Subject: Sweeping and disinfecting robots for stations and clinics

Good morning,

The city's facilities department looks after metro concourses, clinics and libraries. Night crews can no longer both sweep and disinfect them. We want a driverless indoor floor robot that sweeps hard floors and, on the same round, spreads hypochlorous acid solution as a fine mist that leaves no wet floor. We buy by open tender, 300 a year, and measure every figure at acceptance.

Lifts and doors limit it to 700 mm wide, 950 mm long and 1,200 mm high, everything included. It may weigh 80 kg dry. It carries 15 litres, poured in no higher than 1 m. We need at least 1.5 litres of mist an hour, released 0.95 m or more above the floor. The swept lane must be at least 400 mm and reach the skirting board on one side.

It travels at 1 m/s, works 3 hours on a charge and stops within 0.5 m on the level. It must notice stairs in time. It climbs 1:12 ramps with a full tank, stays put there without power, and can still be pushed by hand when flat. The emergency stop follows ISO 13850. People will lean on it: allow 200 N on top at the back.

It must use our existing docks. Their two sprung strips stand out 50 mm, centred 162 and 205 mm above the floor, and give 10 A to a 25.6 V supply. Cleaners must be able to change what wears or clogs fastest in the sweeping gear without laying the robot down.

Our ceiling is 15,000 euros each, tooling included. We assume a maker with the usual machine shop, welding, sheet metal work, plastics forming and moulding, printing and electronics assembly, and suppliers for castings, extrusions, rubber, springs and drives.

Kind regards,
Facilities Procurement

# The design

**What the ramp and the stop ask for**

I take 67 kg dry, an estimate, and 82 kg full. On 1:12 the full robot pulls back with 82 × 9.81 × 0.083 = 67 N, and rolling adds about 16 N. On 200 mm wheels that is 4 N m each. Two gearless hub motors rated at 7 N m give 140 N. At 570 degrees a second they would run at 1.0 m/s with nothing in reserve, so they are wound for 630, or 1.1 m/s, at a tenth more current. The driver holds the robot to 1.0.

The driver limits starts and stops to rated torque. Braking then takes 82 / (2 × 140) = 0.29 m. When the supply is cut, a 6 N m spring brake in each hub closes. Together they give 120 N, which holds the ramp and stops the robot in 0.34 m.

**Keeping the tyres on the floor**

Two driven wheels near the middle let the robot turn on the spot, and four castors carry the rest. The castors touch 155 mm ahead of the axle and 260 mm behind it. At the foot of a 1:12 ramp the floor under the axle drops 155 × 260 / 415 × 0.083 = 8 mm below them. Rigidly mounted wheels would hang in the air there, so each wheel slides 12 mm up and down.

Four springs of 3.3 N/mm, fitted 19 mm short, press with 63 N each. With about 10 kg of wheels and carriers the tyres carry 350 N. In the 8 mm dip 240 N remain, so climbing needs a friction of 0.35.

The tyre stands 44 mm outboard of its guide rods. An upper and a lower pair of bushes, 69 mm apart, take 175 × 44 / 69 = 112 N per pair, and rub with about 33 N against 126 N of spring. At 20 mm apart they would rub with 115 N and nearly jam. That is why the bar of the milled aluminium carrier, which holds the bushes, is 75 mm tall.

**Where 15 litres can stand**

Hung behind the tower, the full tank would be easy to reach, but 376 mm behind the axle. After reversing, the rear castors touch at only 200 mm. The dry robot then has 46 N m holding its front castors down against 41 N m from a full start. A tank back there would take away 26.

So the tank stands inside the tower, centred 130 mm behind the axle. Its neck comes up through the deck, with the mouth 903 mm high. Only the light mist unit hangs at the back.

**Making mist that doesn't wet the floor**

Three pressure nozzles sharing 1.5 l/h at 3 bar would need holes of about 0.11 mm, which block easily. A submerged ultrasonic module with six discs has no such holes; I expect about 2 l/h, still to be tested. A 6 W blower pushes the fog up a 63 mm mast and out of three arms. A small pump refills the chamber under a float switch, and a second switch breaks the pump's supply if the first one sticks.

Tank, chamber and fog path are HDPE, ABS, PVC and PC, and the metal that stands in the liquid or the fog is 316 stainless steel. The nylon cable gland and the polyurethane hoses still have to be tested in the solution.

**Picking up grit without a big fan**

A 2 mm sand grain falls at about 11 m/s in air. Carrying it through the drawer's 184 × 20 mm mouth takes 41 l/s, and the fan draws 25. So a roller brush throws the dirt: at 1,000 rpm and 60 mm across its tips run at 3.1 m/s. Rising 46 mm over the ramp takes √(2 × 9.81 × 0.046) = 0.95 m/s before friction. The 30 W fan only draws fine dust into the filter.

The side brush reaches from 328 to 128 mm right of centre, and the roller's bristles reach 134 mm to both sides. The lane is 462 mm with a 6 mm overlap. The side brush reaches 24 mm past the sensor in the wheel cover, the widest point of the body, so it meets the skirting board.

The roller head swings on two pivots and rolls on two gauge wheels. Its actuator works 85 mm from the pivot and the roller lies at 165 mm, so 8 mm of stroke lifts the roller by 16. Even with all 3 kg at the roller this needs about 60 N of the actuator's 200.

**Three hours inside 80 kg**

At 320 W, an estimate, three hours take 960 Wh. A lithium iron phosphate pack of 25.6 V and 40 Ah holds 1,024 Wh and weighs 10.5 kg. Lead-acid of that content weighs about 31 kg and would bring the robot to 88 kg. The pack lies low, just ahead of the axle, and slides out forward.

**A skeleton of sheet, a skin of formed plastic**

The price ceiling decides the skin. Injection moulds for eleven covers can't be spread over 300 sets a year. Vacuum forming in 3 mm ABS needs ten simple tools at most, since both wheel covers share one. It asks for open shapes with draft and for routed edges. Cover holes of 5.5 mm for M4 let the seams be evened out.

The frame is laser-cut, bent steel on sawn slotted posts, so it needs no welding jig. The tank is rotationally moulded. The roller trough is cut from an extrusion. The throat is sintered nylon, because its passage and flap slot would need several slides in a mould. Only the small filter box is injection moulded.

Leaning loads the shelf behind the rear posts. 200 N at 111 mm and about 40 N of mist unit at 151 mm make 28 N m. Steel of 6 and 3 mm, 128 mm wide between its holes, sees about 32 MPa. Ahead of the posts the 6 mm deck narrows to about 66 mm in all beside the tank's opening. If the posts take no bending, it sees 24 N m there, or about 61 MPa, against a yield of 235. The rear posts then press with about 350 N on the 3 mm middle deck, 95 mm behind the posts that carry it. It will sag there, and how far has to be tested. At the rear edge, 230 mm behind the posts, the 200 N bring the upper deck to about 110 MPa. A deck of 4 mm would save 1.9 kg, but see about 250 MPa there and yield. They also lift the front castors, with 51 N m against 46, but only by about 4 mm: the tyre springs then push 25 N less, and the robot stands. Without the tyres' 350 N × 0.2 m = 70 N m of lift its dry weight holds 116 N m, so it doesn't tip over.

**Seeing, stopping and wiring**

The upper lidar, low scanner, camera and range sensors watch the surroundings. A floor sensor in the front meets the floor 730 mm ahead of the front castors. Seven cliff sensors back it up.

The red button opens two contactors in series that feed the drives; with only one, the robot would drive on if it welded shut. At each start the control board closes them one at a time. If the drives' supply comes alive, the other has welded, and the robot stays put.

A pull knob at the back lifts both wheel brakes through Bowden cables, and its contact keeps the drives dead meanwhile. It springs back when let go, because a latched one would let the robot run away on a ramp. But it sits 274 mm above the floor, too low to hold while pushing upright. A lever at pushing height must replace it; its place, its hand force and the cables' way up past both decks have to be worked out. Motors, computer, wheel driver, sensors and battery are bought; the control and power boards are our own. Most leads pass the decks in grommets, with slack at wheels and roller head. Hoses are 8 mm polyurethane in push-in sockets.

**Building it and looking after it**

The base plate takes castors, roller head, fan, drawer and drive modules first. Middle deck, battery, electronics and tank follow, then upper deck, front covers and the mist unit. What comes off in service goes on last: rear shell, rear skirt, wheel covers, roller brush and panels.

The roller brush comes out sideways behind the right tyre, after a hatch and one long thumb screw. The filter lifts out of the drawer.

**Check against the brief**

- Size: met; 632 wide, about 856 long with an arm pointing back, 1,071 high.
- Dry mass: 67 kg by estimate, to be weighed.
- Tank: met as drawn, 15.6 litres to the brim. Moulding scatter of 1 percent in length takes 3 percent, or 0.5 litre, and leaves 15.1. A wall 0.3 mm thicker takes another 0.1, so the moulder must hold it by powder weight; to be measured. With the upper part 30 mm lower and the neck as much longer, (244 − 41) cm² × 3 cm = 0.6 litre would be missing. Filling height: met, 903 mm.
- Mist rate and dry floor: to be tested. Release height: met, 1,056 mm at the lowest edge.
- Lane and skirting board: met, 462 mm, on the right.
- Speed: met by calculation, 1.0 m/s with a tenth in reserve; to be measured.
- Running time: not shown. 320 W would give 3.2 hours when new, and 6 percent of ageing uses up the reserve. But at rated power the atomiser, roller motor, fan, computer, side brush and hub brakes alone take 150 + 60 + 30 + 25 + 20 + 20 = 305 W, and rolling 16 more. The real draw has to be measured, and the pack enlarged to suit.
- Stop: by calculation 0.34 m at worst on a dry level floor, plus 0.1 m for each 0.1 s of reaction. That keeps within 0.5 m only if the brakes close in 0.16 s, which is to be measured; damp tiles to be tested. Down a ramp an emergency stop takes about 0.77 m.
- Stairs: the view is longer than the controlled stop; to be tested.
- Ramp: 140 N against 83 to climb, 120 against 67 to hold; grip to be tested. Pushing when flat: missed as yet, since nobody can hold the low knob and push upright.
- ISO 13850: the latching button cuts the drives through two contactors in series, both checked at each start; to be assessed.
- Leaning: shelf and upper deck hold by calculation, at the rear edge too, with about 110 MPa against 235; leaning on the rear edge, the middle deck and the formed cover are to be tested.
- Docks: met; the contacts lie 28 and 34 mm behind the bumper's front, within the strips' 50. A full charge takes about 4 hours.
- Brushes and filter: met, but for the side brush the front castors must first roll onto a 10 mm board. The roller's toothed belt is a workshop job.
- Volume: the processes suit 300 a year.
- Price: not shown; formed covers, cut sheet and bought drives serve it, but parts, labour and tooling must be costed before release.

Some weak spots stay open. Only 0.6 of the drawer's 2 litres lie below its sill; trials must show whether that lasts a round. The left brush drive has a bare spindle, and must be left out or unplugged. The front castors' margin at a hard start is thin; once the robot is weighed, the driver's starting torque must be set to suit. The mist chamber has no overflow pipe, and needs one. The side sensors need a housing shaped to our wheel covers, still to be agreed with their maker.

To the buyer: the brake lever at pushing height isn't in the model that follows, and holds up its release.

design.py (build123d, millimetres) builds the pieces and their assembly, and ends with product, the parts list, where each made piece names the folder of its shop programs. Its other words: bodies: what moves as one, the first standing still; joins: how the copies of a body hold; joints: a tree, each at 0 in the pose drawn; stops: copies that meet at the end of a range; loops: pins that close a linkage; couples: gears, screws, belts and cables; followers: pushed along until they touch; rolls: how it runs on the floor; springs: their two ends; cables: drawn only; order: each copy with the way it comes from, and how far; show: about six seconds of the product at work; along: threaded on before the wire is fixed; bends: pressed aside as the other moves; carries: the load of its use; yearly: how many are made in a year; spec: the ratings, loads, sizes and flows of such a product; drives: what moves each axis; tools: tool points with their payload. Part 1 of 5:

FILE: design.py
"""Sweeping and disinfection misting robot: the front looks toward -y, the robot's own left is +x."""

import functools
import math

from build123d import *


# ---------------------------------------------------------------- covers
WALL = 3  # formed ABS
GAP = 0.7  # round panels and sensor noses
FORM_PLAY, SIDE_PLAY = 0.1, 0.15  # under what is screwed to a formed face, and to a drawn side wall, for its paint and its scatter
COVER_HOLE = 5.5  # for M4: a cover floats 0.75 each way on its tabs until its seams are even
PEG_HOLE = 9  # behind the bumper the skirt hangs on two pegs, so that it comes off with the bumper on it
SEAM_Y, SEAM = 20, 0.4  # between front and rear shell, and the width of the joints between covers
FRONT_FOOT, REAR_FOOT, SHELL_TOP = 115, 145, 768  # the collar parts from the shells over the lidar
# A row is half a plan at one height: points (x, y, heading), counter-clockwise.
FRONT_ROWS = {100: [(0, -275, 0), (180, -236, 25), (202, -213, 63), (214, -181, 72), (222, -162, 56), (253, -97, 71), (268, SEAM_Y, 87)],
              780: [(0, -176, 0), (161, -109, 45), (169, -99, 57), (172, -93, 64), (176, -86, 54), (203, -35, 70), (216, SEAM_Y, 87)]}
REAR_ROWS = {100: [(268, SEAM_Y, 93), (254, 76, 110), (186, 192, 137), (0, 270, 180)],
             780: [(216, SEAM_Y, 93), (208, 91, 103), (153, 194, 135), (0, 257, 180)]}
NOTCH_Y, NOTCH_SWEEP, NOTCH_Z, NOTCH_H = -112, 357, 726, 66  # the lidar's notch: back wall, its radius in plan, middle, height
SLOT_Y, SLOT_SWEEP, SLOT_Z, SLOT_H = -243, 680, 90, 34  # the scanner's slot
LIDAR_HOLE, SCANNER_HOLE = (104, 65, 8.5), (82, 32, 5.5)  # width, height, corner
RIM_Y, RIM_Z, RIM_R, RIM_TILT, RIM_CREST = 48, 908, 206, 4.5, 10
DECK_R, DECK_DROP, DECK_T, LEDGE_R = 176, 20, 5, 158
PANEL = [(178, 267), (151, 657)]  # half width and height of its lower and upper corner
REAR_PANEL = [(130, 322), (102, 650)]
PANEL_CORNER = 8
SERVICE_NOTCH, SUMP_NOTCH, SERVICE_CORNER = [(147, 672), (147, 716), (141, 780)], (9, 662), 4  # half of the notch in the rear shell's top edge, by which it slides off past the mist box and its drain
SKIRT_FOOT, SKIRT_END, SHOULDER_R = 30, 89.5, 14
SKIRT_ROWS = {20: [(0, -289, 0), (247, -205, 37), (274, -153, 87), (277, -96, 87)], 200: [(0, -259, 0), (236, -192, 31), (272, -141, 87), (274, -96, 87)]}
SKIRT_TOP = [(-320, 132), (-190, 139), (-50, 190)]  # y, z
TAIL_ROWS = {20: [(279, 80, 95), (257, 234, 104), (166, 358, 163), (0, 380, 180)], 200: [(274, 80, 95), (251, 232, 104), (163, 350, 163), (0, 371, 180)]}
TAIL_TOP = [(40, 182), (200, 170), (400, 152)]
HATCH_END, HATCH_TOP, HATCH_CORNER = 176, 146, 5  # in the rear skirt behind the right wheel: the roller brush comes out here
CASTOR_NOTCH = (27, 145, 5)  # in the skirt's lower edge: from x, to x, height
COVER_PLAN = [(0, -302, 0), (66, -291, 19), (86.6, -268, 86), (91.3, -200, 86)]  # wheel cover, drawn looking toward -y
COVER_TOP = [(-320, 318), (-252, 351), (-180, 356)]
COVER_SEAT, COVER_SCREW_X, COVER_SCREW_Z = 228, 257, (225, 286)  # it ends just inside the shells; two screws in its back wall free it, and it slides off outward
COVER_NOTCH = (2 * 267, 2 * 172, 5)  # lets the tyre through, about the floor's centre
ARCH, ARCH_CORNERS = [(106, 100), (106, 160), (91, 166), (91, 353)], (3.5, 10)  # in the shells round the wheel cover: y, height
ARCH_X, FRONT_LIE, REAR_LIE = 238, (4.5, 6), (4.3, -4.5)  # each arch is cut square to the opposite side: its lean and turn
BUMPER_W, BUMPER_H, BUMPER_Z, BUMPER_T = 372, 22, 50, 9
BUMPER_LEAD = (40, 47)  # x, z of the hole behind it
BOX_W, BOX_FRONT, BOX_BACK, BOX_FOOT, BOX_TOP, BOX_CORNER = 288, 210, 464, 680, 850, 35  # the mist box
BOX_HUG = (226, 38)  # radius and centre of its front edge

# ---------------------------------------------------------------- sensors: width, height, corner of each window
RANGE_WINDOW, RANGE_Z = (45, 20, 9.9), (422, 614)
CAMERA_WINDOW, CAMERA_Z = (81, 29, 3), 335
FLOOR_WINDOW, FLOOR_Z, FLOOR_SCREW = (27, 34, 3), 377, (11, 24)
FLOOR_DIP = 38
DOCK_WINDOW, DOCK_Z = (86, 19, 9.4), 240
CONTACT, CONTACT_Z, CONTACT_T, CONTACT_PITCH = (84, 23, 6), (162, 205), 12, 56
SIDE_WINDOW, SIDE_Z, SIDE_SCREW = (88, 46, 3), 278, (274, 18)
COLUMN_DEPTH, COLUMN_W, SENSOR_PITCH, BLOCK_T = 26, 104, 45, 15
LIDAR_D, LIDAR_H, LIDAR_Y, LIDAR_Z, LIDAR_BAND = 95, 63, -108, 694.5, (15, 56)
LIDAR_FEET = [(-25, 8), (25, 8), (0, 33)]
SCANNER_D, SCANNER_H, SCANNER_Y, SCANNER_Z = 74, 30, -233, 75
SCANNER_FEET = [(x, y) for x in (-17, 17) for y in (-8, 12)]
REAR_EYE_Y, REAR_EYE_Z, EYE_DEPTH = 150, 400, 24  # three range sensors watch the room that the mist box swings and backs through
STOP_AT, LAMP_AT, SCREEN_AT, SCREEN = (-103, -60), (0, -103), (0, -22), (164, 98, 3)  # on the deck
SCUPPER_AT = (35, -138)  # drains the low end of the deck
PANEL_BUSH = 22  # thread of the panel switches
SWITCH_Z, VENT_Z = (570, 515, 460), range(180, 241, 15)  # key, start button, charge socket; vents
RELEASE_Z, RELEASE_CLEAR, RELEASE_DEPTH, RELEASE_KNOB, RELEASE_STROKE = 274, 6, 55, 30, 15  # the brakes' hand release, on a tab behind the rear shell

# ---------------------------------------------------------------- frame
BASE_Z, BASE_T, MID_Z, UPPER_Z, UPPER_T, PLATE_T, THIN = 100, 6, 305, 676, 6, 3, 2  # an upper deck of 4 would yield under someone who leans on the rear edge
BASE_TOP, MID_TOP, UPPER_TOP = BASE_Z + BASE_T, MID_Z + PLATE_T, UPPER_Z + UPPER_T
BASE_OUTLINE = [(39, -190), (39, -231), (100, -227), (165, -212), (235, -160), (255, -134), (255, -104), (215, -104), (215, -52), (207, -38), (207, -25), (174, -25), (174, -12), (148, -12),
                (148, 12), (174, 12), (174, 25), (207, 25), (207, 38), (215, 52), (215, 104), (250, 104), (250, 170), (228, 270), (199, 314), (176, 332), (128, 345), (114, 360)]
POST_TAP, POST_HOLE = 15, 6.2  # close holes locate the decks
TAB_CLEAR, HIGH_TAB_CLEAR, COLLAR_TAB_CLEAR = 0.2, 0.3, 0.5  # tabs stand so far behind the covers
LOWER_POSTS = [(s * x, y) for x, y in ((160, -125), (172, 130)) for s in (1, -1)]
UPPER_POSTS = [(s * x, y) for x, y in ((150, -40), (55, 225)) for s in (1, -1)]
MID_R, MID_Y, UPPER_R, UPPER_Y, TONGUE_W, TONGUE_END = 228, 7, 200, 34, 140, 308
MID_W, WING_W = 376, 110  # the middle deck's wings reach into the wheel covers
MID_WAY, UPPER_WAY, WAY_D, BASE_WAY_D = (162, -85), (105, -62), 36, 20  # cable ways, one each side
NOSE_Z, NOSE_OUTLINE = 62, [(28, -270), (44, -264), (90, -260), (130, -255), (164, -242), (158, -196), (10, -170)]
NOSE_POSTS, NOSE_WAY, NOSE_WAY_D, SWIVEL_ROOM = [(0, -178), (146, -207), (-146, -207)], (0, -194), 12, 126
CLIFF_PITCH, CLIFF_NOSE_Y, CLIFF_FRONT, CLIFF_REAR, CLIFF_SIDE_X = 34, -261, (136, -242, 20), (165, 312, -25), 280  # x, y, turn; outside the tyres
BATTERY, BATTERY_Y = (290, 170, 155), -95  # slides out forward under the middle deck, once the dock bracket and the two front straps are off
STRAP_X, STRAP_W, STRAP_FOOT, STRAP_HOLE, STRAP_GAP, STRAP_PAD = 122, 30, 24, 14, 2, (24, 16)
RACK_Y, RACK_W = 12, 270  # the electronics plate
SPEAKER_AT, ANTENNA_AT, ANTENNA_STUD = (-112, 150), (165, 15), 12
# Units on the electronics plate: middle (x, z), and their holes about it.
COMPUTER = ((-52, 605), [(x, y) for x in (-74, 74) for y in (-40, 40)])
DRIVER = ((84, 585), [(x, y) for x in (-35, 35) for y in (-72, 72)])
CONVERTER = ((90, 455), [(-34, 0), (34, 0)])
CONTACTOR = ((45, 365), [(0, -30), (0, 30)])
SECOND_AT = (108, -130)  # the second contactor, in series with that one, stands on the middle deck
FUSE = ((105, 365), [(0, -32), (0, 32)])
CONTROL_BOARD, POWER_BOARD, BOARD_EDGE, BOARD_T, BOARD_LIFT = (160, 100), (120, 80), 5, 1.6, 10
CONTROL = ((-47, 485), [(x * (CONTROL_BOARD[0] / 2 - BOARD_EDGE), y * (CONTROL_BOARD[1] / 2 - BOARD_EDGE)) for x in (-1, 1) for y in (-1, 1)])
POWER = ((-62, 375), [(x * (POWER_BOARD[0] / 2 - BOARD_EDGE), y * (POWER_BOARD[1] / 2 - BOARD_EDGE)) for x in (-1, 1) for y in (-1, 1)])
CONTROL_PLUGS = {"supply": (-52, -40), "right brush": (-32, -40), "lift": (-17, -40), "left brush": (-2, -40), "roller": (16, -40), "coil": (38, -40), "mist": (53, -40), "second coil": (66, -40),
                 "fan": (-44, 41), "pump": (-30, 41), "blower": (-18, 41), "stop": (-3, 41), "CAN": (14, 41), "lamp": (30, 41), "float": (43, 41), "lance": (56, 41),
                 "start": (-71, 22), "right side": (-71, 4), "bumper": (-71, -14), "rear": (-71, -30), "column": (71, 22), "left side": (71, 4), "nose": (71, -14)}
POWER_PLUGS = {"battery": (12, -30), "return": (27, -30), "switched": (42, -30), "dock": (-12, -29), "socket": (-36, -29), "key": (-40, 29), "converter": (-22, 29), "control": (0, 29),
               "atomiser": (24, 29), "mist": (42, 31)}
TERMINAL_H = 6  # the first three are screw terminals, M4, 50 A

# ---------------------------------------------------------------- running gear
WHEEL_D, WHEEL_W, TRACK, AXLE_D, AXLE_FLAT, HUB_D = 200, 44, 480, 16, 6.5, 160
AXLE_Z = WHEEL_D / 2
TRAVEL = 12  # of the suspension, each way
BRAKE_SOCKET, BRAKE_WAY, BOWDEN_D, BOWDEN_BEND = (209, 31, 83), (160, 31), 4, 30  # each hub's release cable: where it enters, and where it passes the base plate
CARRIER_X, CARRIER_T, CARRIER_W, STEM_W, BAR_Z, BAR_H, STEM_R = 196, 36, 120, 44, 21, 75, 6.5  # a tall bar sets the bushes far apart, so that the tyre's overhang doesn't jam them
CLAMP_GAP, CAP_T, CLAMP_HOLES, CLAMP_TAP = 1, 12, [(x, y) for x in (-10, 10) for y in (-15, 15)], 15
ROD_D, ROD_PLAY, ROD_HEAD, ROD_Y, ROD_TAP = 12, 0.05, 16, 42, 15
BUSH_D, BUSH_FLANGE, LEAD_IN = 18, 3, 0.4
BRIDGE_Z, BRIDGE_W, BRIDGE_LEG, BRIDGE_FOOT = 275, 38, 66, 94
BRIDGE_HOLES = [(x, y) for x in (-10, 10) for y in (-83, 83)]
SPRING_Z = AXLE_Z + BAR_Z + BAR_H + BUSH_FLANGE
# 63 N each as fitted: the tyres carry 350 N, and the rest keeps all castors down at the rated 7 N m, to which the driver limits starts and stops.
SPRING_D, SPRING_WIRE, SPRING_COILS, SPRING_FREE = 23, 2.5, 14, 95
CASTOR_AT = [(76, -185), (-76, -185), (182, 230), (-182, 230)]
CASTOR_D, CASTOR_W, CASTOR_TRAIL, CASTOR_T, CASTOR_HOLES = 75, 25, 30, 2.5, [(x, y) for x in (-30.75, 30.75) for y in (-25.75, 25.75)]

# ---------------------------------------------------------------- sweeping gear
BRUSH_D, BRUSH_X, BRUSH_Y, BRUSH_TUFTS = 200, 228, -178, 30
TUFT_D, TUFT_ROOT, TUFT_DROOP = 5.6, (30, -15.5), 17  # free, the tips hang 7 below the floor; as they wear, the hub is set lower on its flat
GEARBOX_Z, SPINDLE_D, SPINDLE_OUT, SPINDLE_FLAT = 32, 8, 20, 3
GEARBOX_HOLES = [(x, y) for x in (-35, 13) for y in (-15, 15)]
CRADLE_X, CRADLE_L, CRADLE_W, CRADLE_FOOT = -55, 50, 47, 45
CRADLE_HOLES = [(CRADLE_X + x, -37) for x in (-12, 12)]
# roller head
ROLLER_D, ROLLER_L, BRISTLE_L, CORE_D, ROLLER_Y = 60, 272, 268, 28, 125  # its lane overlaps that of the side brush; it lies behind the tyres, and is drawn out past the right one
ROLLER_FREE, TROUGH_R, SKIN, DRAFT = 66, 35, 2.5, 1  # the floor bends its bristles by 3; all rows are drawn so
ROLLER_Z = ROLLER_D / 2
SHAFT_D, JOURNAL_D, SHAFT_END, FLAT_R, DOG_L = 12, 8, 173, 4, 14  # the brush plugs onto the flatted end of a stub shaft
HOOD_X, HOOD_FRONT, HOOD_BACK, HOOD_FOOT, HOOD_TOP = 140, -55, ROLLER_Y + TROUGH_R + SKIN, 12, 70
HOOD_WINDOW = ((140, 95, 12), (-35, 18))  # size, middle
GAUGE_D, GAUGE_W, GAUGE_Y, GAUGE_AXLE = 40, 12, 65, 16  # two wheels carry the head: however the brush wears, nothing hard comes within 10 of the floor
PIVOT_Y, PIVOT_Z, HANGER_W, HANGER_FOOT, HANGER_HOLES = -40, 52, 30, 35, (16, 28)
HOUSING_D, HOUSING_W, HOUSING_BOSS, HOUSING_L, HOUSING_FLANGE, HOUSING_BORE, HOUSING_PCD = 46, 30, 28, 16, 3, 18, 37
BEARING_D, BEARING_W = 22, 7
# With the head set down, one long thumb screw frees the end cover; pulled by its tongue, this brings the brush out with it.
END_X, END_BEVEL, END_DOWEL, END_SCREW = HOOD_X - THIN, (10, 24), (ROLLER_Y - 23, 62.5), (ROLLER_Y + 30.5, 61.5)  # the bevel passes the tyre; y, z
PULL_Y, PULL_Z, PULL_W, PULL_END, PULL_EYE = ROLLER_Y - 1, 73.5, 28, 240, 18
DOWEL_D, DOWEL_L, DOWEL_IN = 4, 16, 9
STEM_D, STEM_L, STEM_KNURL, STEM_THREAD, STEM_TIP, STEM_RELIEF = 12, 115, 30, 5, 14, (3.8, 2)
IDLER_COLLAR, IDLER_SEAT, IDLER_L, IDLER_TAP = 11, 4, 14, 8.5
BELT_PITCH, BELT_W, BELT_SPAN, BELT_X, PINION_TEETH, PULLEY_TEETH = 2, 6, 107.5, 161.5, 16, 48  # GT2, 280 long
MOTOR_Z, MOTOR_HOLES, MOTOR_L, BELT_TAKE_UP = 40, [(x, y) for x in (-15.5, 15.5) for y in (-15.5, 15.5)], 84, 2  # NEMA 17 face, in slots
MOTOR_Y = ROLLER_Y - math.sqrt(BELT_SPAN**2 - (MOTOR_Z - ROLLER_Z) ** 2)
GUARD_OUTLINE, GUARD_DEPTH, GUARD_HOLES = [(-5.5, 20), (13, 10), (153, 10), (153, 62), (-5.5, 62)], 36, [(55, 55.5), (143, 55.5)]  # y, z
CLEVIS_W, CLEVIS_L, CLEVIS_PIN, CLEVIS_HOLE, LIFT_X, LIFT_Y, LIFT_WINDOW = 30, 22, 20, 7, 78, 45, (60, 48, 4)
FLOAT_PIN, EYE_W = 35, 24  # the nut is tight on the pin's shoulder, and leaves 1.8 between the washers and the fork; the actuator's eye has 2
# The actuator's stroke is 15, which is 29 at the roller. Drawn, it has just set the head down; at work it is SINK lower, and the head rolls on its wheels with the pin free in the fork's slot.
SINK, LIFT, FLOAT, FORK_PIN = 7, 8, 15, 28
LOW_PIN, HIGH_PIN = HOOD_TOP + FORK_PIN + FLOAT, MID_Z - CLEVIS_PIN
# Dust path: the bristles throw the dirt backward at 3.1 m/s, up the flap and the throat's ramp and straight into the drawer; the climb takes 1.2 m/s. The fan only draws the fine dust after it
SHROUD_FRONT, SHROUD_FOOT, SHROUD_TOP, SHROUD_END = ROLLER_Y - TROUGH_R - SKIN, 14, HOOD_TOP - THIN, HOOD_X - 2 * THIN - 0.3
SHROUD_BEVEL, SHROUD_BOSS, SHROUD_TAP = 20.5, (11, 13), 7.5  # its screws go into two thickened corners; the rear one strips the dirt off the brush
SHROUD_HOLES, THROAT_HOLES = [(x, y) for x in (-110, 110) for y in (SHROUD_FRONT + 7, END_SCREW[0])], [(x, END_SCREW[0]) for x in (-85, 85)]
RAMP_Y, RAMP_SLOPE, FLAP_T, FLAP_W, FLAP_RAIL = ROLLER_Y + 19, 45, 1.5, 24, (9, 7.5)  # the ramp is a tangent to the trough, and meets the floor here
THROAT_W, THROAT_Y, THROAT_KNEE, THROAT_ROOF, THROAT_FLANGE = 270, HOOD_BACK + 0.3, 187, 64, (190, 16, 3)
MOUTH, MOUTH_Z, MOUTH_RIM, MOUTH_GAP, MOUTH_PILE = (184, 20, 3.2), 54, 6, 5, 6  # in the drawer's front wall, on which the throat's seal slides as the head floats
DRAWER_W, DRAWER_L, DRAWER_Y, DRAWER_FOOT, DRAWER_GAP = 222, 156, 272, 20, 2.2  # 2 litres, 0.6 of them under the mouth's sill
DRAWER_RIM, DRAWER_FLANGE, DRAWER_FRONT, DRAWER_BACK, DRAWER_TAPER = BASE_Z - DRAWER_GAP, 121, 169, 362, (8, 20)
DRAWER_SEAL, DRAWER_SEAL_W, FOAM_T, HANDLE_PITCH, HANDLE_Z = (240, 175, 22), 6, 3, 64, 56
FILTER, FILTER_H, FILTER_FRAME, FILTER_WALL, PLEAT_H = (120, 70, 6), 31, 5, 3.5, 25  # it lies in the drawer, and its foam frame seals on the base plate round the fan's inlet
FILTER_Y, FILTER_BOX_H = DRAWER_Y + DRAWER_L / 2 - WALL - FORM_PLAY - FILTER_WALL - FILTER[1] / 2, FILTER_H - FOAM_T + SKIN
FAN_H, FAN_INLET, FAN_EAR, FAN_HOLES = 33, 54, 25, [(-47, 20), (47, -20)]
GRILLE_SLOT, GRILLE_PITCH, GRILLE_SLOTS = 6, 12, 4  # in the base plate under the fan: with the drawer out, no finger reaches the impeller
RAIL_X, RAIL_Y, RAIL_L, RAIL_H, RAIL_HOLES = 128, 266, 160, 15, (-32, 32)
RAIL_INNER, RAIL_WALL, RAIL_LEDGE, RAIL_FLARE = -14, 6, RAIL_H - WALL - DRAWER_GAP, (5, 8, 24)  # the mouth opens outward and downward, each over that length
CATCH_AT, CATCH_HOLE, CATCH_RAMP = (-62, DRAWER_FRONT + 8), 3.8, (12, 5, 1.5)  # the ball meets the drawer only in the last 8 of its way, on a ramp: width, length, depth
BALL_PLUNGER_D = 8  # thread, M
BALL_PLUNGER_L = 16  # body length, without the nose
BALL_PLUNGER_NOSE = 4.5  # ball diameter
BALL_PLUNGER_S = 1.5  # stroke; the nose stands out as far
BALL_PLUNGER_SLOT = 1.2  # screwdriver slot's width; 0 with a hexagon socket
BALL_PLUNGER_HEX = 0  # hexagon socket across flats; 0 with a slot
BALL_PLUNGER_DEEP = 1.5  # depth of the slot or socket

# ---------------------------------------------------------------- mist path
TANK_Y, TANK_LOWER, TANK_UPPER, TANK_CORNER, TANK_WALL = 130, (260, 150), (220, 130), 45, 4  # 15.6 litres to the brim
TANK_Z = MID_TOP + WALL
TANK_PLAY, TANK_GAP = 3, 10
PAD, PAD_X = (12, 40, TANK_GAP + 0.6), 118  # foam pads, 15 thick when free, take up the moulding's scatter of 1 %
TANK_STEP, TANK_TOP, NECK_D, NECK_TOP, NECK_THREAD, FILLER_H = UPPER_Z - TANK_GAP - TANK_Z, 509, 80, 557, 12, 35  # above its floor; the mouth stands over the deck
LANCE_X, LANCE_HOLE, LANCE_LIP, DRAIN_Z = 75, 24, 3, 40
TRAY, TRAY_H, TRAY_HOLES, TRAY_DRAIN, DECK_HOSE_AT = (304, 158), 30, [(-139, 0), (139, -20)], (139, 0), (139, 150)  # spills run from the deck to the tray, and from there to the floor
SPILL_AT = (198, 150)  # the tray's hose ends here, beside the roller head
SHELF_TOP, SHELF_FRONT = UPPER_TOP + PLATE_T, 213  # the rear posts' screws clamp it together with the deck
SHELF_HOLES = [(x, y) for x in (-58, 58) for y in (274, 298)]
CHAMBER, CHAMBER_Y, CHAMBER_H, CHAMBER_FLANGE = (180, 104), 376, 126, (212, 136)  # 30 of liquid over the discs, and 75 of room for their fountains
LID_GAP, LID_T, LID_HOLES = 2, 6, [(x, y) for x in (-98, 0, 98) for y in (-60, 60)]
LID_Z, LIMITER_D = SHELF_TOP + CHAMBER_H + LID_GAP, 7  # spacers stop the lid with its foam squeezed by a third
LID_TOP = LID_Z + LID_T
BLOWER_AT, BLOWER_BORE, BLOWER_H, FLOAT_AT, OVERFILL_AT, FEED_AT, FEED_Z = (-62, 22), 46, 15, (66, 11), (46, 29), (25, -32), 11  # on the lid
FLOAT_D, FLOAT_H, FLOAT_STEM, FLOAT_DROP, OVERFILL_DROP = 24, 18, 8, 73, 52  # each float displaces 7 ml and weighs 4.5 g with its magnet; its middle under the lid
GLAND_AT, GLAND_SEAL, SUMP_AT, BULKHEAD_HOLE, NUT_ROOM = (-46, 100), 0.15, (-20, 20), 12.2, 24  # in the chamber's front wall and floor
BLOWER_HOLES = [(BLOWER_AT[0] + x, BLOWER_AT[1] + y) for x in (-20, 20) for y in (-20, 20)]
ATOMISER_Y = -18  # the discs stand in a row ahead of the mast socket
ATOMISER_HOLES, PUMP_AT, PUMP_HOLES, HOSE_D, HOSE_BORE = [(-40, ATOMISER_Y), (40, ATOMISER_Y)], (0, 290), [(-44, 0), (44, 0)], 8, 6
FLOOR_SEAL, SEAL_RECESS = (6, 2), (10.4, 1.55)  # O-rings round the atomiser's screws
MAST_D, MAST_WALL, MAST_Y, MAST_TOP = 63, 3, 392, 996
MAST_BORE = MAST_D - 2 * MAST_WALL
MAST_SEAT, MAST_SEAT_L, MAST_LEAD = 57.5, 34, (0.9, 2.5)  # both ends are bored, with a lead-in of 20 degrees
SOCKET_FLANGE, SOCKET_SEAT, SOCKET_UP, SOCKET_DOWN, SOCKET_BORE, SOCKET_PORT = 72, 3, 30, 34, 48, 20
HEAD_H, HEAD_TURN, SPIGOT_L, SEAL_BORE, SEAL_CORD, SEAL_Z = 29, 38, 32, 53, 2.5, (-10, -22)
GROOVE_D = MAST_SEAT - 4  # the rings are squeezed by a fifth
ARM, ARM_WALL, ARM_L, ARM_RISE, ARM_ROOT, ARM_TURNS = (30, 16, 7.5), 1.5, 157, 23, (21, 6.5), (0, 90, -90)

CLEAR = {3: 3.4, 4: 4.5, 5: 5.5, 6: 6.6}  # clearance holes
PITCH = {3: 0.5, 4: 0.7, 5: 0.8, 6: 1, 8: 1.25}
RIVET_HOLE, RIVET_D, RIVET_H = 6, 8, 3.2  # rivet bushes M3 and M4: hole, and the body behind the sheet
UP, DOWN = (Align.CENTER, Align.CENTER, Align.MIN), (Align.CENTER, Align.CENTER, Align.MAX)
CUT, KEEP = Mode.SUBTRACT, Mode.INTERSECT
FLIP = Rot(180, 0, 0)


# ================================================================ drawing aids
def way(heading):
    return Vector(math.cos(math.radians(heading)), math.sin(math.radians(heading)))


def both(points):
    """Half an outline and its mirror image."""
    return [*points, *[(-x, y) for x, y in points[::-1]]]


def spots(points, z, frame=Location(), turn=Location()):
    return [frame * Pos(x, y, z) * turn for x, y in points]


def block(x, y, z, mode=Mode.ADD):
    """A box between two values on each axis."""
    with Locations((sum(x) / 2, sum(y) / 2, sum(z) / 2)):
        Box(x[1] - x[0], y[1] - y[0], z[1] - z[0], mode=mode)


def holes(places, d, depth=12):
    """Holes under those screws."""
    with Locations(*[place * Pos(0, 0, 1) for place in places]):
        Cylinder(d / 2, depth + 1, align=DOWN, mode=CUT)


def pad(size, z0, z1, mode=Mode.ADD, at=(0, 0), plane=Plane.XY, taper=0):
    """A rounded rectangle (width, height, corner), extruded."""
    with BuildSketch(plane.offset(z0)) as outline:
        with Locations(at):
            RectangleRounded(*size)
    extrude(outline.sketch, z1 - z0, taper=taper, mode=mode)


def prism(points, z0, z1, mode=Mode.ADD, corner=0, plane=Plane.XY):
    with BuildSketch(plane.offset(z0)) as outline:
        Polygon(*points, align=None)
        if corner:
            fillet(outline.vertices(), corner)
    extrude(outline.sketch, z1 - z0, dir=plane.z_dir, mode=mode)


def turned(points):
    """Revolves a profile of (radius, z)."""
    with BuildSketch(Plane.XZ) as profile:
        Polygon(*points, align=None)
    revolve(profile.sketch, Axis.Z)


def strip(points, t, width, plane=Plane.YZ):
    """Sheet of thickness t, bent at a radius of t along a middle line drawn on that plane."""
    with BuildSketch(plane) as section:
        with BuildLine():
            FilletPolyline(*points, radius=1.5 * t)
        trace(line_width=t)
    extrude(section.sketch, width / 2, both=True)


def tab(screw, z, t, reach=50, width=20, clear=TAB_CLEAR, past=9):
    """A tab of the plate whose underside is at z, bent to lie behind the cover under that screw."""
    normal = screw.z_axis.direction
    out = Vector(normal.X, normal.Y).normalized()
    middle = screw.position - normal * (WALL + clear + t / 2)
    rise = z + t / 2 - middle.Z
    corner = Vector(-rise * normal.Z / normal.dot(out), rise)
    strip([corner - Vector(reach, 0), corner, -corner.normalized() * past], t, width, Plane(middle, out, out.cross(Vector(0, 0, 1))))


def grown(size, by):
    return size[0] + 2 * by, size[1] + 2 * by, size[2] + by


# ================================================================ the skin's bodies; inset = WALL gives the inside, which is the forming tool
def plan_curves(keys, z, inset=0):
    """The curves through half a plan and its mirror image."""
    half = [(Vector(x, y, z) + way(a + 90) * inset, a) for x, y, a in keys]
    other = [(Vector(-p.X, p.Y, z), -a) for p, a in half[::-1]]
    run = other[:-1] + half if keys[0][0] == 0 else half + [(p, a + 360) for p, a in other[1:]]
    pulls = [(q - p).length / 3 / math.cos(math.radians(b - a) / 4) ** 2 for (p, a), (q, b) in zip(run, run[1:])]
    return [Edge.make_bezier(p, p + way(a) * k, q - way(b) * k, q) for (p, a), (q, b), k in zip(run, run[1:], pulls)]


def closed(curves, past):
    """Runs both ends on by past, and joins them."""
    corners = [curves[-1] @ 1, curves[-1] @ 1 + curves[-1] % 1 * past, curves[0] @ 0 - curves[0] % 0 * past, curves[0] @ 0]
    return Wire([*curves, *(Edge.make_line(p, q) for p, q in zip(corners, corners[1:]))])


def row(rows, z):
    (z0, low), (z1, high) = rows.items()
    return [tuple(a + (b - a) * (z - z0) / (z1 - z0) for a, b in zip(p, q)) for p, q in zip(low, high)]


def lofted(rows, inset, past=25):
    return Solid.make_loft([closed(plan_curves(keys, z, inset), past) for z, keys in rows.items()], ruled=True)


def blended(shape, first, second, radius):
    """Rounds the edges along which two bodies met."""
    skins = Shell(first.faces()), Shell(second.faces())
    return shape.fillet(radius, [edge for edge in shape.edges() if all(skin.distance_to(edge @ 0.5) < 1e-3 for skin in skins)])


def channel(y, sweep, z, height, inset):
    """A round-backed channel across the front, which opens by 3 degrees."""
    middle, r = Vector(sweep + height / 2, z), height / 2 + inset
    top, foot = middle + way(93) * r, middle + way(-93) * r
    with BuildPart() as cutter:
        with BuildSketch(Plane.XZ):
            with BuildLine():
                ThreePointArc(top, middle - Vector(r, 0), foot)
                Polyline(foot, foot + way(-3) * 110, top + way(3) * 110, top)
            make_face()
        revolve(axis=Axis.Z, revolution_arc=110)
    return Pos(0, y + sweep) * Rot(0, 0, -145) * cutter.part


def roofed(walls, line, knee, edge, inset):
    """Cuts walls off under a roof line (y, z) and rounds the edge."""
    with BuildPart() as room:
        with BuildSketch(Plane.YZ) as side:
            Polygon((line[0][0], -50), (line[-1][0], -50), *line[::-1], align=None)
            fillet([v for v in side.vertices() if abs(v.X - line[1][0]) < 0.1], knee)
            if inset:
                offset(amount=-inset)
        extrude(amount=400, both=True)
    body = (room.part & walls).solid()
    back = Shell([max(walls.faces().filter_by(GeomType.PLANE).filter_by(Axis.Z, reverse=True) or walls.faces(), key=lambda f: abs(f.normal_at().Y) * (f.center().X**2 < 1))])
    roof, sides = Shell(room.faces()), Shell(walls.faces())
    return body.fillet(edge - inset, [e for e in body.edges() if max(roof.distance_to(e @ 0.5), sides.distance_to(e @ 0.5)) < 1e-3 < back.distance_to(e @ 0.5)])


def flanged(body, sheet, radius):
    """A body that rises from a flat sheet, blended into it."""
    return blended((body + sheet).solid(), body, sheet, radius)


def tub(size, corner, z0, z1, edge, inset):
    """A rounded box, of that size at z0, that narrows by 3 degrees toward its closed end z1."""
    end, lean = z1 - math.copysign(inset, z1 - z0), math.tan(math.radians(3))
    with BuildPart() as box:
        for z in (z0 - math.copysign(15, z1 - z0), end):
            less = inset + lean * (z - z0) * math.copysign(1, z1 - z0)
            with BuildSketch(Plane.XY.offset(z)):
                RectangleRounded(*grown((*size, corner), -less))
        loft(ruled=True)
        fillet(box.edges().filter_by_position(Axis.Z, end - 0.01, end + 0.01), edge - inset)
    return box.part


@functools.cache
def front_body(inset):
    tower, notch = lofted(FRONT_ROWS, inset), channel(NOTCH_Y, NOTCH_SWEEP, NOTCH_Z, NOTCH_H, inset)
    return blended((tower - notch).solid(), tower, notch, 7 - inset)


@functools.cache
def rear_body(inset):
    return lofted(REAR_ROWS, inset)


@functools.cache
def skirt_body(inset):
    skirt, slot = roofed(lofted(SKIRT_ROWS, inset), SKIRT_TOP, 100, SHOULDER_R, inset), channel(SLOT_Y, SLOT_SWEEP, SLOT_Z, SLOT_H, inset)
    return blended((skirt - slot).solid(), skirt, slot, 5 - inset)


@functools.cache
def tail_body(inset):
    return roofed(lofted(TAIL_ROWS, inset, 15), TAIL_TOP, 400, SHOULDER_R, inset)


@functools.cache
def cover_body(inset):
    return roofed(lofted({10: COVER_PLAN, 400: COVER_PLAN}, inset, 3), COVER_TOP, 20, 10, inset)


@functools.cache
def box_body(inset):
    return Pos(0, BOX_BACK - 160) * tub((BOX_W, 320), BOX_CORNER, BOX_FOOT, BOX_TOP, 12, inset)


@functools.cache
def drawer_body(inset):
    bowl = Pos(0, DRAWER_Y) * tub((DRAWER_W, DRAWER_L), 14, DRAWER_RIM, DRAWER_FOOT, 8, inset)
    return flanged(bowl, Solid.make_box(270, 240, 25, Plane((-135, DRAWER_FRONT - 14, DRAWER_RIM - WALL + inset))), 2 + inset)


@functools.cache
def chamber_body(inset):
    return flanged(tub(CHAMBER, 20, CHAMBER_H, 0, 9, inset), Solid.make_box(240, 160, 25, Plane((-120, -80, CHAMBER_H - WALL + inset))), 2 + inset)


@functools.cache
def tray_body(inset):
    return tub((TRAY[0] + 9, TRAY[1] + 9), 52, TRAY_H, 0, 8, inset)


RIM = Location((0, RIM_Y, RIM_Z), (RIM_TILT, 0, 0))
DECK = RIM * Pos(0, 0, -DECK_DROP)


@functools.cache
def collar_body(inset):
    """The tower's last stretch, lofted up to a round rim with a sunk ledge for the deck."""
    foot, eaves = SHELL_TOP - 10, RIM * Pos(0, 0, -RIM_CREST)
    curves = [c for rows in (FRONT_ROWS, REAR_ROWS) for c in plan_curves([(x, y, 90 if y == SEAM_Y else a) for x, y, a in row(rows, foot)], foot, inset)]
    turns = [math.degrees(math.atan2((c @ 0).Y - RIM_Y + 8, (c @ 0).X)) for c in curves]
    arcs = [eaves * Edge.make_circle(RIM_R - inset, start_angle=a, end_angle=b) for a, b in zip(turns, turns[1:] + turns[:1])]
    crest, r, ledge = Vector(RIM_R - RIM_CREST, 0), RIM_CREST - inset, RIM_CREST - DECK_DROP - DECK_T - inset
    brow = crest + way(155) * r
    with BuildPart() as rim:
        with BuildSketch(Plane.XZ) as section:
            with BuildLine():
                ThreePointArc(crest + way(0) * r, crest + way(90) * r, brow)
                Polyline(brow, brow + way(245) * (ledge - brow.Y) / way(245).Y, (0, ledge), (0, -30), (RIM_R - 8, -30), (RIM_R - 8, 0), crest + way(0) * r)
            make_face()
            fillet([v for v in section.vertices() if abs(v.Y - ledge) < 0.1 and v.X > 1], 1 + inset)
        revolve(axis=Axis.Z)
    with BuildPart() as hollow:
        Cylinder(RIM_R - 12, 25, align=DOWN)
    return (Solid.make_loft([Wire(curves), Wire(arcs)], ruled=True) - eaves * hollow.part + eaves * rim.part).solid()


@functools.cache
def tank_body(inset):
    with BuildPart() as lower:
        pad(grown((*TANK_LOWER, TANK_CORNER + 10), -inset), inset, TANK_STEP - inset)
        fillet(lower.edges().filter_by(Plane.XY), 6 - inset)
    with BuildPart() as upper:
        pad(grown((*TANK_UPPER, TANK_CORNER), -inset), TANK_STEP - 20, TANK_TOP - inset)
        fillet(upper.edges().group_by(Axis.Z)[-1], 10 - inset)
    with BuildPart() as neck:
        with Locations((0, 0, TANK_TOP - 10)):
            Cylinder(NECK_D / 2 - inset, NECK_TOP - TANK_TOP + 10 - inset, align=UP)
        fillet(neck.edges().group_by(Axis.Z)[-1], 5 - inset)
    return flanged(neck.part, flanged(upper.part, lower.part, 1 + inset), 1 + inset)


def on_skin(body, start, toward):
    """The place of a screw on that body, where a line from outside meets it."""
    point, normal = min(body.find_intersection_points(Axis(start, toward)), key=lambda hit: (hit[0] - Vector(start)).length)
    return Plane(point, z_dir=-normal if normal.dot(Vector(toward)) > 0 else normal).location


def from_front(body, points):
    return [on_skin(body, (x, -600, z), (0, 1, 0)) for x, z in points]


def from_rear(body, points):
    return [on_skin(body, (x, 600, z), (0, -1, 0)) for x, z in points]


def from_sides(body, y, z):
    return [on_skin(body, (s * 600, y, z), (-s, 0, 0)) for s in (1, -1)]


NOSE_LEAN = math.degrees(math.atan((row(FRONT_ROWS, 1)[0][1] - row(FRONT_ROWS, 0)[0][1])))


def nose(z, depth=0):
    """On the front's centre line at that height, and so far inside; its z looks out."""
    return Location((0, row(FRONT_ROWS, z)[0][1], z), (90 - NOSE_LEAN, 0, 0)) * Pos(0, 0, -depth)


def column_y(z, depth):
    return row(FRONT_ROWS, z)[0][1] + depth / math.cos(math.radians(NOSE_LEAN))


def racked(unit, z=0):
    return Location((unit[0][0], RACK_Y, unit[0][1]), (90, 0, 0)) * Pos(0, 0, z)


def along_x(x, y, z, s=1):
    return Location((s * x, y, z), (0, s * 90, 0))


# ================================================================ places
SIDES = [Location(), Rot(0, 0, 180)]  # left, right
CARRIERS = [side * Pos(CARRIER_X, 0, AXLE_Z) for side in SIDES]
WHEELS = [side * along_x(TRACK / 2, 0, AXLE_Z) for side in SIDES]
RODS = [side * Pos(CARRIER_X, y, 0) for side in SIDES for y in (-ROD_Y, ROD_Y)]
FRONT_ARCHES, REAR_ARCHES = [[Plane((s * ARCH_X, 0, 0), way(s * (90 + turn)), Vector(s, 0, 0).rotate(Axis.Y, s * lean).rotate(Axis.Z, s * turn)) for s in (1, -1)]
                             for lean, turn in (FRONT_LIE, REAR_LIE)]
COVERS = [Rot(0, 0, 90), Rot(0, 0, -90)]
CASTORS = [Location((x, y, BASE_Z), (0, 0, -90)) for x, y in CASTOR_AT]
BRUSH_DRIVES = [Location((BRUSH_X, BRUSH_Y, GEARBOX_Z), (0, 0, -45)), Location((-BRUSH_X, BRUSH_Y, GEARBOX_Z), (0, 0, -135))]
HANGERS = [Location((s * (HOOD_X + 2.1), PIVOT_Y, PIVOT_Z), (0, 0, 90 - 90 * s)) for s in (1, -1)]
HOUSING, IDLE_END = along_x(HOOD_X, ROLLER_Y, ROLLER_Z), along_x(END_X, ROLLER_Y, ROLLER_Z, -1)
DOWEL, STEM = along_x(END_X, *END_DOWEL, -1), along_x(END_X, *END_SCREW, -1)
GAUGES = [along_x(HOOD_X - THIN - GAUGE_AXLE / 2, GAUGE_Y, GAUGE_D / 2, s) for s in (1, -1)]
HOUSING_HOLES = [(0, -HOUSING_PCD / 2), (0, HOUSING_PCD / 2)]
BEARINGS = [HOUSING, HOUSING * Pos(0, 0, BEARING_W), IDLE_END * Pos(0, 0, -IDLER_SEAT - BEARING_W)]
MOTOR = along_x(HOOD_X - THIN, MOTOR_Y, MOTOR_Z)
ROLLER, PINION, PULLEY = along_x(0, ROLLER_Y, ROLLER_Z), along_x(-BELT_X, MOTOR_Y, MOTOR_Z, -1), along_x(BELT_X, ROLLER_Y, ROLLER_Z)
CLEVISES = [Pos(LIFT_X, LIFT_Y, HOOD_TOP), Pos(LIFT_X, LIFT_Y, MID_Z) * FLIP]
FILTER_SEAT, FAN = Pos(0, FILTER_Y, DRAWER_RIM) * FLIP, Pos(0, FILTER_Y, BASE_TOP)
CLIFFS = [Pos(0, CLIFF_NOSE_Y, NOSE_Z), *[Location((s * x, y, z), (0, 0, s * turn)) for (x, y, turn), z in ((CLIFF_FRONT, NOSE_Z), (CLIFF_REAR, BASE_Z)) for s in (1, -1)],
          *[cover * Pos(0, -CLIFF_SIDE_X, SIDE_Z - SIDE_WINDOW[1] / 2) for cover in COVERS]]
CLIFF_HOLES = [(-CLIFF_PITCH / 2, 0), (CLIFF_PITCH / 2, 0)]
RAILS = [Location((s * RAIL_X, RAIL_Y, BASE_Z - RAIL_H), (0, 0, 90 - 90 * s)) for s in (1, -1)]
STRAPS = [Location((x, BATTERY_Y + s * BATTERY[1] / 2, BASE_TOP + THIN), (0, 0, 90 - 90 * s)) for s in (1, -1) for x in (STRAP_X, -STRAP_X)]  # two behind, two in front
TANK, CHAMBER_SEAT, LID = Pos(0, TANK_Y, TANK_Z), Pos(0, CHAMBER_Y, SHELF_TOP), Pos(0, CHAMBER_Y, LID_Z)
HEAD = Location((0, MAST_Y, MAST_TOP), (0, 0, HEAD_TURN - 90))
ARMS = [Rot(0, 0, a) * Location((ARM_ROOT[0], 0, ARM_ROOT[1]), (0, 90 - ARM_RISE, 0)) * Rot(0, 0, 90) for a in ARM_TURNS]
SENSOR_HOLES = [(-SENSOR_PITCH / 2, 0), (SENSOR_PITCH / 2, 0)]
CONTACT_HOLES = [(-CONTACT_PITCH / 2, 0), (CONTACT_PITCH / 2, 0)]
BLOCK_Z = sum(CONTACT_Z) / 2
SWITCHES = [seat * Pos(0, 0, FORM_PLAY) for seat in from_rear(rear_body(0), [(0, z) for z in SWITCH_Z])]
REAR_EYES = [seat * Pos(0, 0, FORM_PLAY) for seat in (*from_rear(rear_body(0), [(0, REAR_EYE_Z)]), *from_sides(rear_body(0), REAR_EYE_Y, REAR_EYE_Z))]
DRAIN_ACCESS = from_rear(rear_body(0), [(0, TANK_Z + DRAIN_Z)])
GLAND = CHAMBER_SEAT * from_front(chamber_body(0), [GLAND_AT])[0] * Pos(0, 0, GLAND_SEAL)
DRAINS = [DECK * Pos(*SCUPPER_AT), TANK * Pos(*TRAY_DRAIN)]
SUMP = CHAMBER_SEAT * Pos(*SUMP_AT, WALL)
CONTACT_SEATS = [p for z in CONTACT_Z for p in spots(CONTACT_HOLES, 0, nose(z, COLUMN_DEPTH), FLIP)]
WASHER_T, LUG_T = 0.8, 0.8
LUGS = [CONTACT_SEATS[1] * Location((0, 0, WASHER_T), (0, 0, 180)), CONTACT_SEATS[2] * Pos(0, 0, WASHER_T)]

PANEL_SCREWS = from_front(front_body(0), [(s * x, z) for x, z in ((167, 279), (140, 647)) for s in (-1, 0, 1)])
REAR_PANEL_SCREWS = from_rear(rear_body(0), [(s * 90, z) for z in (336, 636) for s in (-1, 1)])
FRONT_SCREWS = [*from_sides(front_body(0), -135, 128), *from_sides(front_body(0), 2, 650)]
REAR_SCREWS = [*from_sides(rear_body(0), 180, 278), *from_sides(rear_body(0), 50, 650)]
COLLAR_SCREWS = [screw for y in (160, 85) for screw in from_sides(collar_body(0), y, 782)]
SKIRT_PEGS, SKIRT_SCREWS = from_front(skirt_body(0), [(66, 47), (-66, 47)]), from_sides(skirt_body(0), -119, 72)
BUMPER_HOLE = from_front(skirt_body(0), [BUMPER_LEAD])
TAIL_SCREWS = [*from_sides(tail_body(0), 197, 72), *from_rear(tail_body(0), [(147, 72), (-147, 72)])]
HATCH_SCREWS = [from_sides(tail_body(0), y, 134)[1] for y in (120, 156)]
BOX_SCREWS = [screw for y in (290, 405) for screw in from_sides(box_body(0), y, 708)]
COVER_HOLES = [[from_sides(cover_body(0), -COVER_SCREW_X, z)[k] for z in COVER_SCREW_Z] for k in (0, 1)]  # of the left and the right cover
COVER_SCREWS = [cover * hole for cover, pair in zip(COVERS, COVER_HOLES) for hole in pair]
RELEASE_HOLE = from_rear(rear_body(0), [(0, RELEASE_Z)])[0]
RELEASE = RELEASE_HOLE * Pos(0, 0, -WALL - RELEASE_CLEAR)
FOOT_SEATS = [Plane(Vector(s.position.X, s.position.Y, BASE_TOP), Vector(s.z_axis.direction.X, s.z_axis.direction.Y), (0, 0, 1)).location for s in FRONT_SCREWS[:2]]
FOOT_HOLES = [(-17, 0), (-29, 0)]
HANDLE, INLET = [Plane(seat.position, (1, 0, 0), seat.z_axis.direction).location for seat in (*from_rear(drawer_body(0), [(0, HANDLE_Z)]), *from_front(drawer_body(0), [(0, MOUTH_Z)]))]
HANDLE_HOLES = [(-HANDLE_PITCH / 2, 0), (HANDLE_PITCH / 2, 0)]
TRAY_SEATS = spots(TRAY_HOLES, 0, TANK)

# Every screw, nut and spacer: what is bought, and where each copy sits. Screws that have no lock nut are bought with a locking patch.
FASTENERS = {
    "Castor washer": ("ISO7089 M6", [p for c in CASTORS for p in spots(CASTOR_HOLES, -CASTOR_T, c, FLIP)]),
    "Castor screw": ("ISO7380 M6x10", [p for c in CASTORS for p in spots(CASTOR_HOLES, -CASTOR_T - 1.6, c, FLIP)]),
    "Lower post foot screw": ("ISO7380 M6x16", spots(LOWER_POSTS, BASE_Z, turn=FLIP)),
    "Lower post head screw": ("ISO7380 M6x16", spots(LOWER_POSTS, MID_TOP)),
    "Upper post foot screw": ("ISO7380 M6x16", spots(UPPER_POSTS, MID_Z, turn=FLIP)),
    "Upper post head screw": ("ISO7380 M6x20", [*spots(UPPER_POSTS[:2], UPPER_TOP), *spots(UPPER_POSTS[2:], SHELF_TOP)]),
    "Clamp screw": ("ISO4762 M6x25", [p for c in CARRIERS for p in spots(CLAMP_HOLES, -AXLE_FLAT - CAP_T, c, FLIP)]),
    "Rod foot screw": ("ISO7380 M6x16", [rod * Pos(0, 0, BASE_Z) * FLIP for rod in RODS]),
    "Rod head screw": ("ISO7380 M6x16", [rod * Pos(0, 0, BRIDGE_Z + PLATE_T) for rod in RODS]),
    "Bridge screw": ("ISO7380 M6x10", [p for side in SIDES for p in spots(BRIDGE_HOLES, BASE_TOP + PLATE_T, side * Pos(CARRIER_X, 0))]),
    "Gearbox screw": ("ISO7380 M4x8", [p for d in BRUSH_DRIVES for p in spots(GEARBOX_HOLES, -PLATE_T, d, FLIP)]),

    "Cradle screw": ("ISO7380 M4x8", [p for d in BRUSH_DRIVES for p in spots(CRADLE_HOLES, BASE_Z - GEARBOX_Z - PLATE_T, d, FLIP)]),
    "Brush set screw": ("ISO4026 M4x8", [BRUSH_DRIVES[1] * along_x(SPINDLE_FLAT + 8, 0, -9)]),
    "Hanger screw": ("ISO7380 M4x8", [p for h in HANGERS for p in spots([(x, 0) for x in HANGER_HOLES], BASE_Z - PIVOT_Z - PLATE_T, h, FLIP)]),
    "Pivot nut": ("ISO7040 M6", [along_x(THIN - HOOD_X, PIVOT_Y, PIVOT_Z, s) for s in (-1, 1)]),
    "Housing screw": ("ISO7380 M3x8", spots(HOUSING_HOLES, HOUSING_FLANGE, HOUSING)),
    "Guard screw": ("ISO7380 M3x8", [along_x(HOOD_X + 3, y, z) for y, z in GUARD_HOLES]),
    "Thumb screw": ("knurled thumb screw DIN 464 M4x8", HATCH_SCREWS),
    "Gauge nut": ("ISO7040 M6", [gauge * Pos(0, 0, GAUGE_AXLE / 2 + THIN) for gauge in GAUGES]),
    "Idler screw": ("ISO7380 M5x10", [IDLE_END * Pos(0, 0, PLATE_T)]),
    "Shroud screw": ("ISO7380 M3x8", spots(SHROUD_HOLES, HOOD_TOP)),
    "Throat screw": ("ISO7380 M3x10", spots(THROAT_HOLES, HOOD_TOP + SKIN)),
    "Fan screw": ("ISO4762 M4x30", spots(FAN_HOLES, FAN_EAR, FAN)),
    "Handle washer": ("sealing washer 4.2 x 9 x 1, EPDM", spots(HANDLE_HOLES, 0, HANDLE)),
    "Handle screw": ("ISO7380 M4x10", spots(HANDLE_HOLES, -WALL, HANDLE, FLIP)),
    "Pinion set screw": ("ISO4026 M3x5", [PINION * along_x(7.5, 0, 8)]),
    "Pulley set screw": ("ISO4026 M3x5", [PULLEY * along_x(JOURNAL_D / 2 + 4.99, 0, 8)]),
    "Motor screw": ("ISO7380 M3x6", spots(MOTOR_HOLES, THIN, MOTOR)),
    "Clevis screw": ("ISO7380 M4x6", [p for c in CLEVISES for p in spots([(-CLEVIS_HOLE, 0), (CLEVIS_HOLE, 0)], THIN, c)]),
    "Clevis nut": ("ISO7040 M5", [Pos(LIFT_X, 0) * along_x(length / 2, LIFT_Y, z, -1) for length, z in ((FLOAT_PIN, LOW_PIN), (CLEVIS_W, HIGH_PIN))]),
    "Float washer": ("ISO7089 M6", [Pos(LIFT_X, 0) * along_x(FLOAT_PIN / 2 - 1.6, LIFT_Y, LOW_PIN, s) for s in (1, -1)]),
    "Rail screw": ("ISO7380 M4x20", [p for r in RAILS for p in spots([(0, y) for y in RAIL_HOLES], 0, r, FLIP)]),
    "Drawer stop": ("ISO4762 M4x5", spots([(s * (DRAWER_FLANGE - 15), DRAWER_FRONT - 3.58) for s in (1, -1)], BASE_Z, turn=FLIP)),
    "Catch nut": ("ISO4035 M8", [Pos(*CATCH_AT, BASE_TOP)]),
    "Nose standoff": ("hexagon standoff M4 x 36, male and female", spots(NOSE_POSTS, BASE_Z, turn=FLIP)),
    "Nose screw": ("ISO7380 M4x8", spots(NOSE_POSTS, NOSE_Z, turn=FLIP)),
    "Scanner screw": ("ISO7380 M3x6", spots(SCANNER_FEET, NOSE_Z, Pos(0, SCANNER_Y), FLIP)),
    "Cliff screw": ("ISO7380 M3x8", [p for c in CLIFFS for p in spots(CLIFF_HOLES, -3, c, FLIP)]),
    "Strap screw": ("ISO7380 M5x10", [strap * Pos(0, STRAP_HOLE, THIN) for strap in STRAPS]),
    "Foot screw": ("ISO7380 M4x6", [p for f in FOOT_SEATS for p in spots(FOOT_HOLES, THIN, f)]),
    "Speaker screw": ("ISO7380 M4x6", spots([(-36, 0), (36, 0)], BASE_TOP + 2, Pos(*SPEAKER_AT))),
    "Column foot screw": ("ISO7380 M4x10", spots([(-35, -199), (35, -199)], MID_Z - PLATE_T, turn=FLIP)),
    "Column head screw": ("ISO7380 M4x10", spots([(-35, -146), (35, -146)], UPPER_TOP)),
    "Sensor screw": ("ISO7380 M3x6", [p for z in (*RANGE_Z, CAMERA_Z, FLOOR_Z) for p in spots(SENSOR_HOLES, 0, nose(z, COLUMN_DEPTH + THIN), FLIP)]),
    "Dock screw": ("ISO7380 M3x8", spots(SENSOR_HOLES, 0, nose(DOCK_Z, COLUMN_DEPTH + PLATE_T), FLIP)),
    "Block screw": ("ISO7380 M4x12", spots([(-40, 0), (40, 0)], 0, nose(BLOCK_Z, COLUMN_DEPTH + PLATE_T), FLIP)),
    "Contact sleeve": ("spacer sleeve 7 x 4.3 x 15, brass", [seat * FLIP for seat in CONTACT_SEATS]),
    "Contact washer": ("ISO7089 M4", CONTACT_SEATS),
    "Contact screw": ("ISO7380 M4x22", [seat * Pos(0, 0, WASHER_T + LUG_T * (k in (1, 2))) for k, seat in enumerate(CONTACT_SEATS)]),
    "Window screw": ("ISO7380 M3x8", spots([(s * FLOOR_SCREW[0], FLOOR_SCREW[1]) for s in (1, -1)], 0, nose(FLOOR_Z, 0.1))),
    "Side sensor screw": ("ISO7380 M3x8", [p for side in SIDES for p in spots([(SIDE_SCREW[0], s * SIDE_SCREW[1]) for s in (1, -1)], MID_TOP, side)]),
    "Rack foot screw": ("ISO7380 M4x6", spots([(x, RACK_Y + 16) for x in (-110, 110)], MID_TOP + THIN)),
    "Rack head screw": ("ISO7380 M4x10", spots([(x, RACK_Y - 14) for x in (-110, 110)], UPPER_TOP)),
    "Unit screw": ("ISO7380 M4x8", [p for unit in (COMPUTER, DRIVER, CONVERTER, CONTACTOR, FUSE) for p in spots(unit[1], 3, racked(unit))]),
    "Second contactor screw": ("ISO7380 M4x8", spots(CONTACTOR[1], MID_TOP + 3, Pos(*SECOND_AT))),
    "Board standoff": ("hexagon standoff M3 x 10, male and female", [p for unit in (CONTROL, POWER) for p in spots(unit[1], 0, racked(unit))]),
    "Board screw": ("ISO7380 M3x6", [p for unit in (CONTROL, POWER) for p in spots(unit[1], BOARD_LIFT + BOARD_T, racked(unit))]),
    "Lidar spacer": ("spacer sleeve 10 x 4.3 x 12.5, aluminium", spots(LIDAR_FEET, UPPER_TOP, Pos(0, LIDAR_Y))),
    "Lidar screw": ("ISO7380 M4x25", spots(LIDAR_FEET, UPPER_Z, Pos(0, LIDAR_Y), FLIP)),
    "Antenna nut": ("ISO4032 M6", spots(both([ANTENNA_AT]), UPPER_Z, turn=FLIP)),
    "Tray washer": ("sealing washer 4.2 x 9 x 1, EPDM", TRAY_SEATS),
    "Tray screw": ("ISO7380 M4x8", [seat * Pos(0, 0, 1) for seat in TRAY_SEATS]),
    "Shelf screw": ("ISO7380 M5x16", spots(SHELF_HOLES, UPPER_Z, turn=FLIP)),
    "Shelf nut": ("ISO7040 M5", spots(SHELF_HOLES, SHELF_TOP)),
    "Pump screw": ("ISO7380 M4x8", spots(PUMP_HOLES, SHELF_TOP + 3, Pos(*PUMP_AT))),
    "Atomiser screw": ("ISO7380 M4x12", spots(ATOMISER_HOLES, -PLATE_T, CHAMBER_SEAT, FLIP)),
    "Chamber standoff": ("hexagon standoff M4 x 123, male and female", spots(LID_HOLES, 0, CHAMBER_SEAT)),
    "Lid spacer": ("spacer sleeve 7 x 4.3 x 2, nylon", spots(LID_HOLES, CHAMBER_H, CHAMBER_SEAT)),
    "Lid screw": ("ISO7380 M4x16", spots(LID_HOLES, LID_T, LID)),
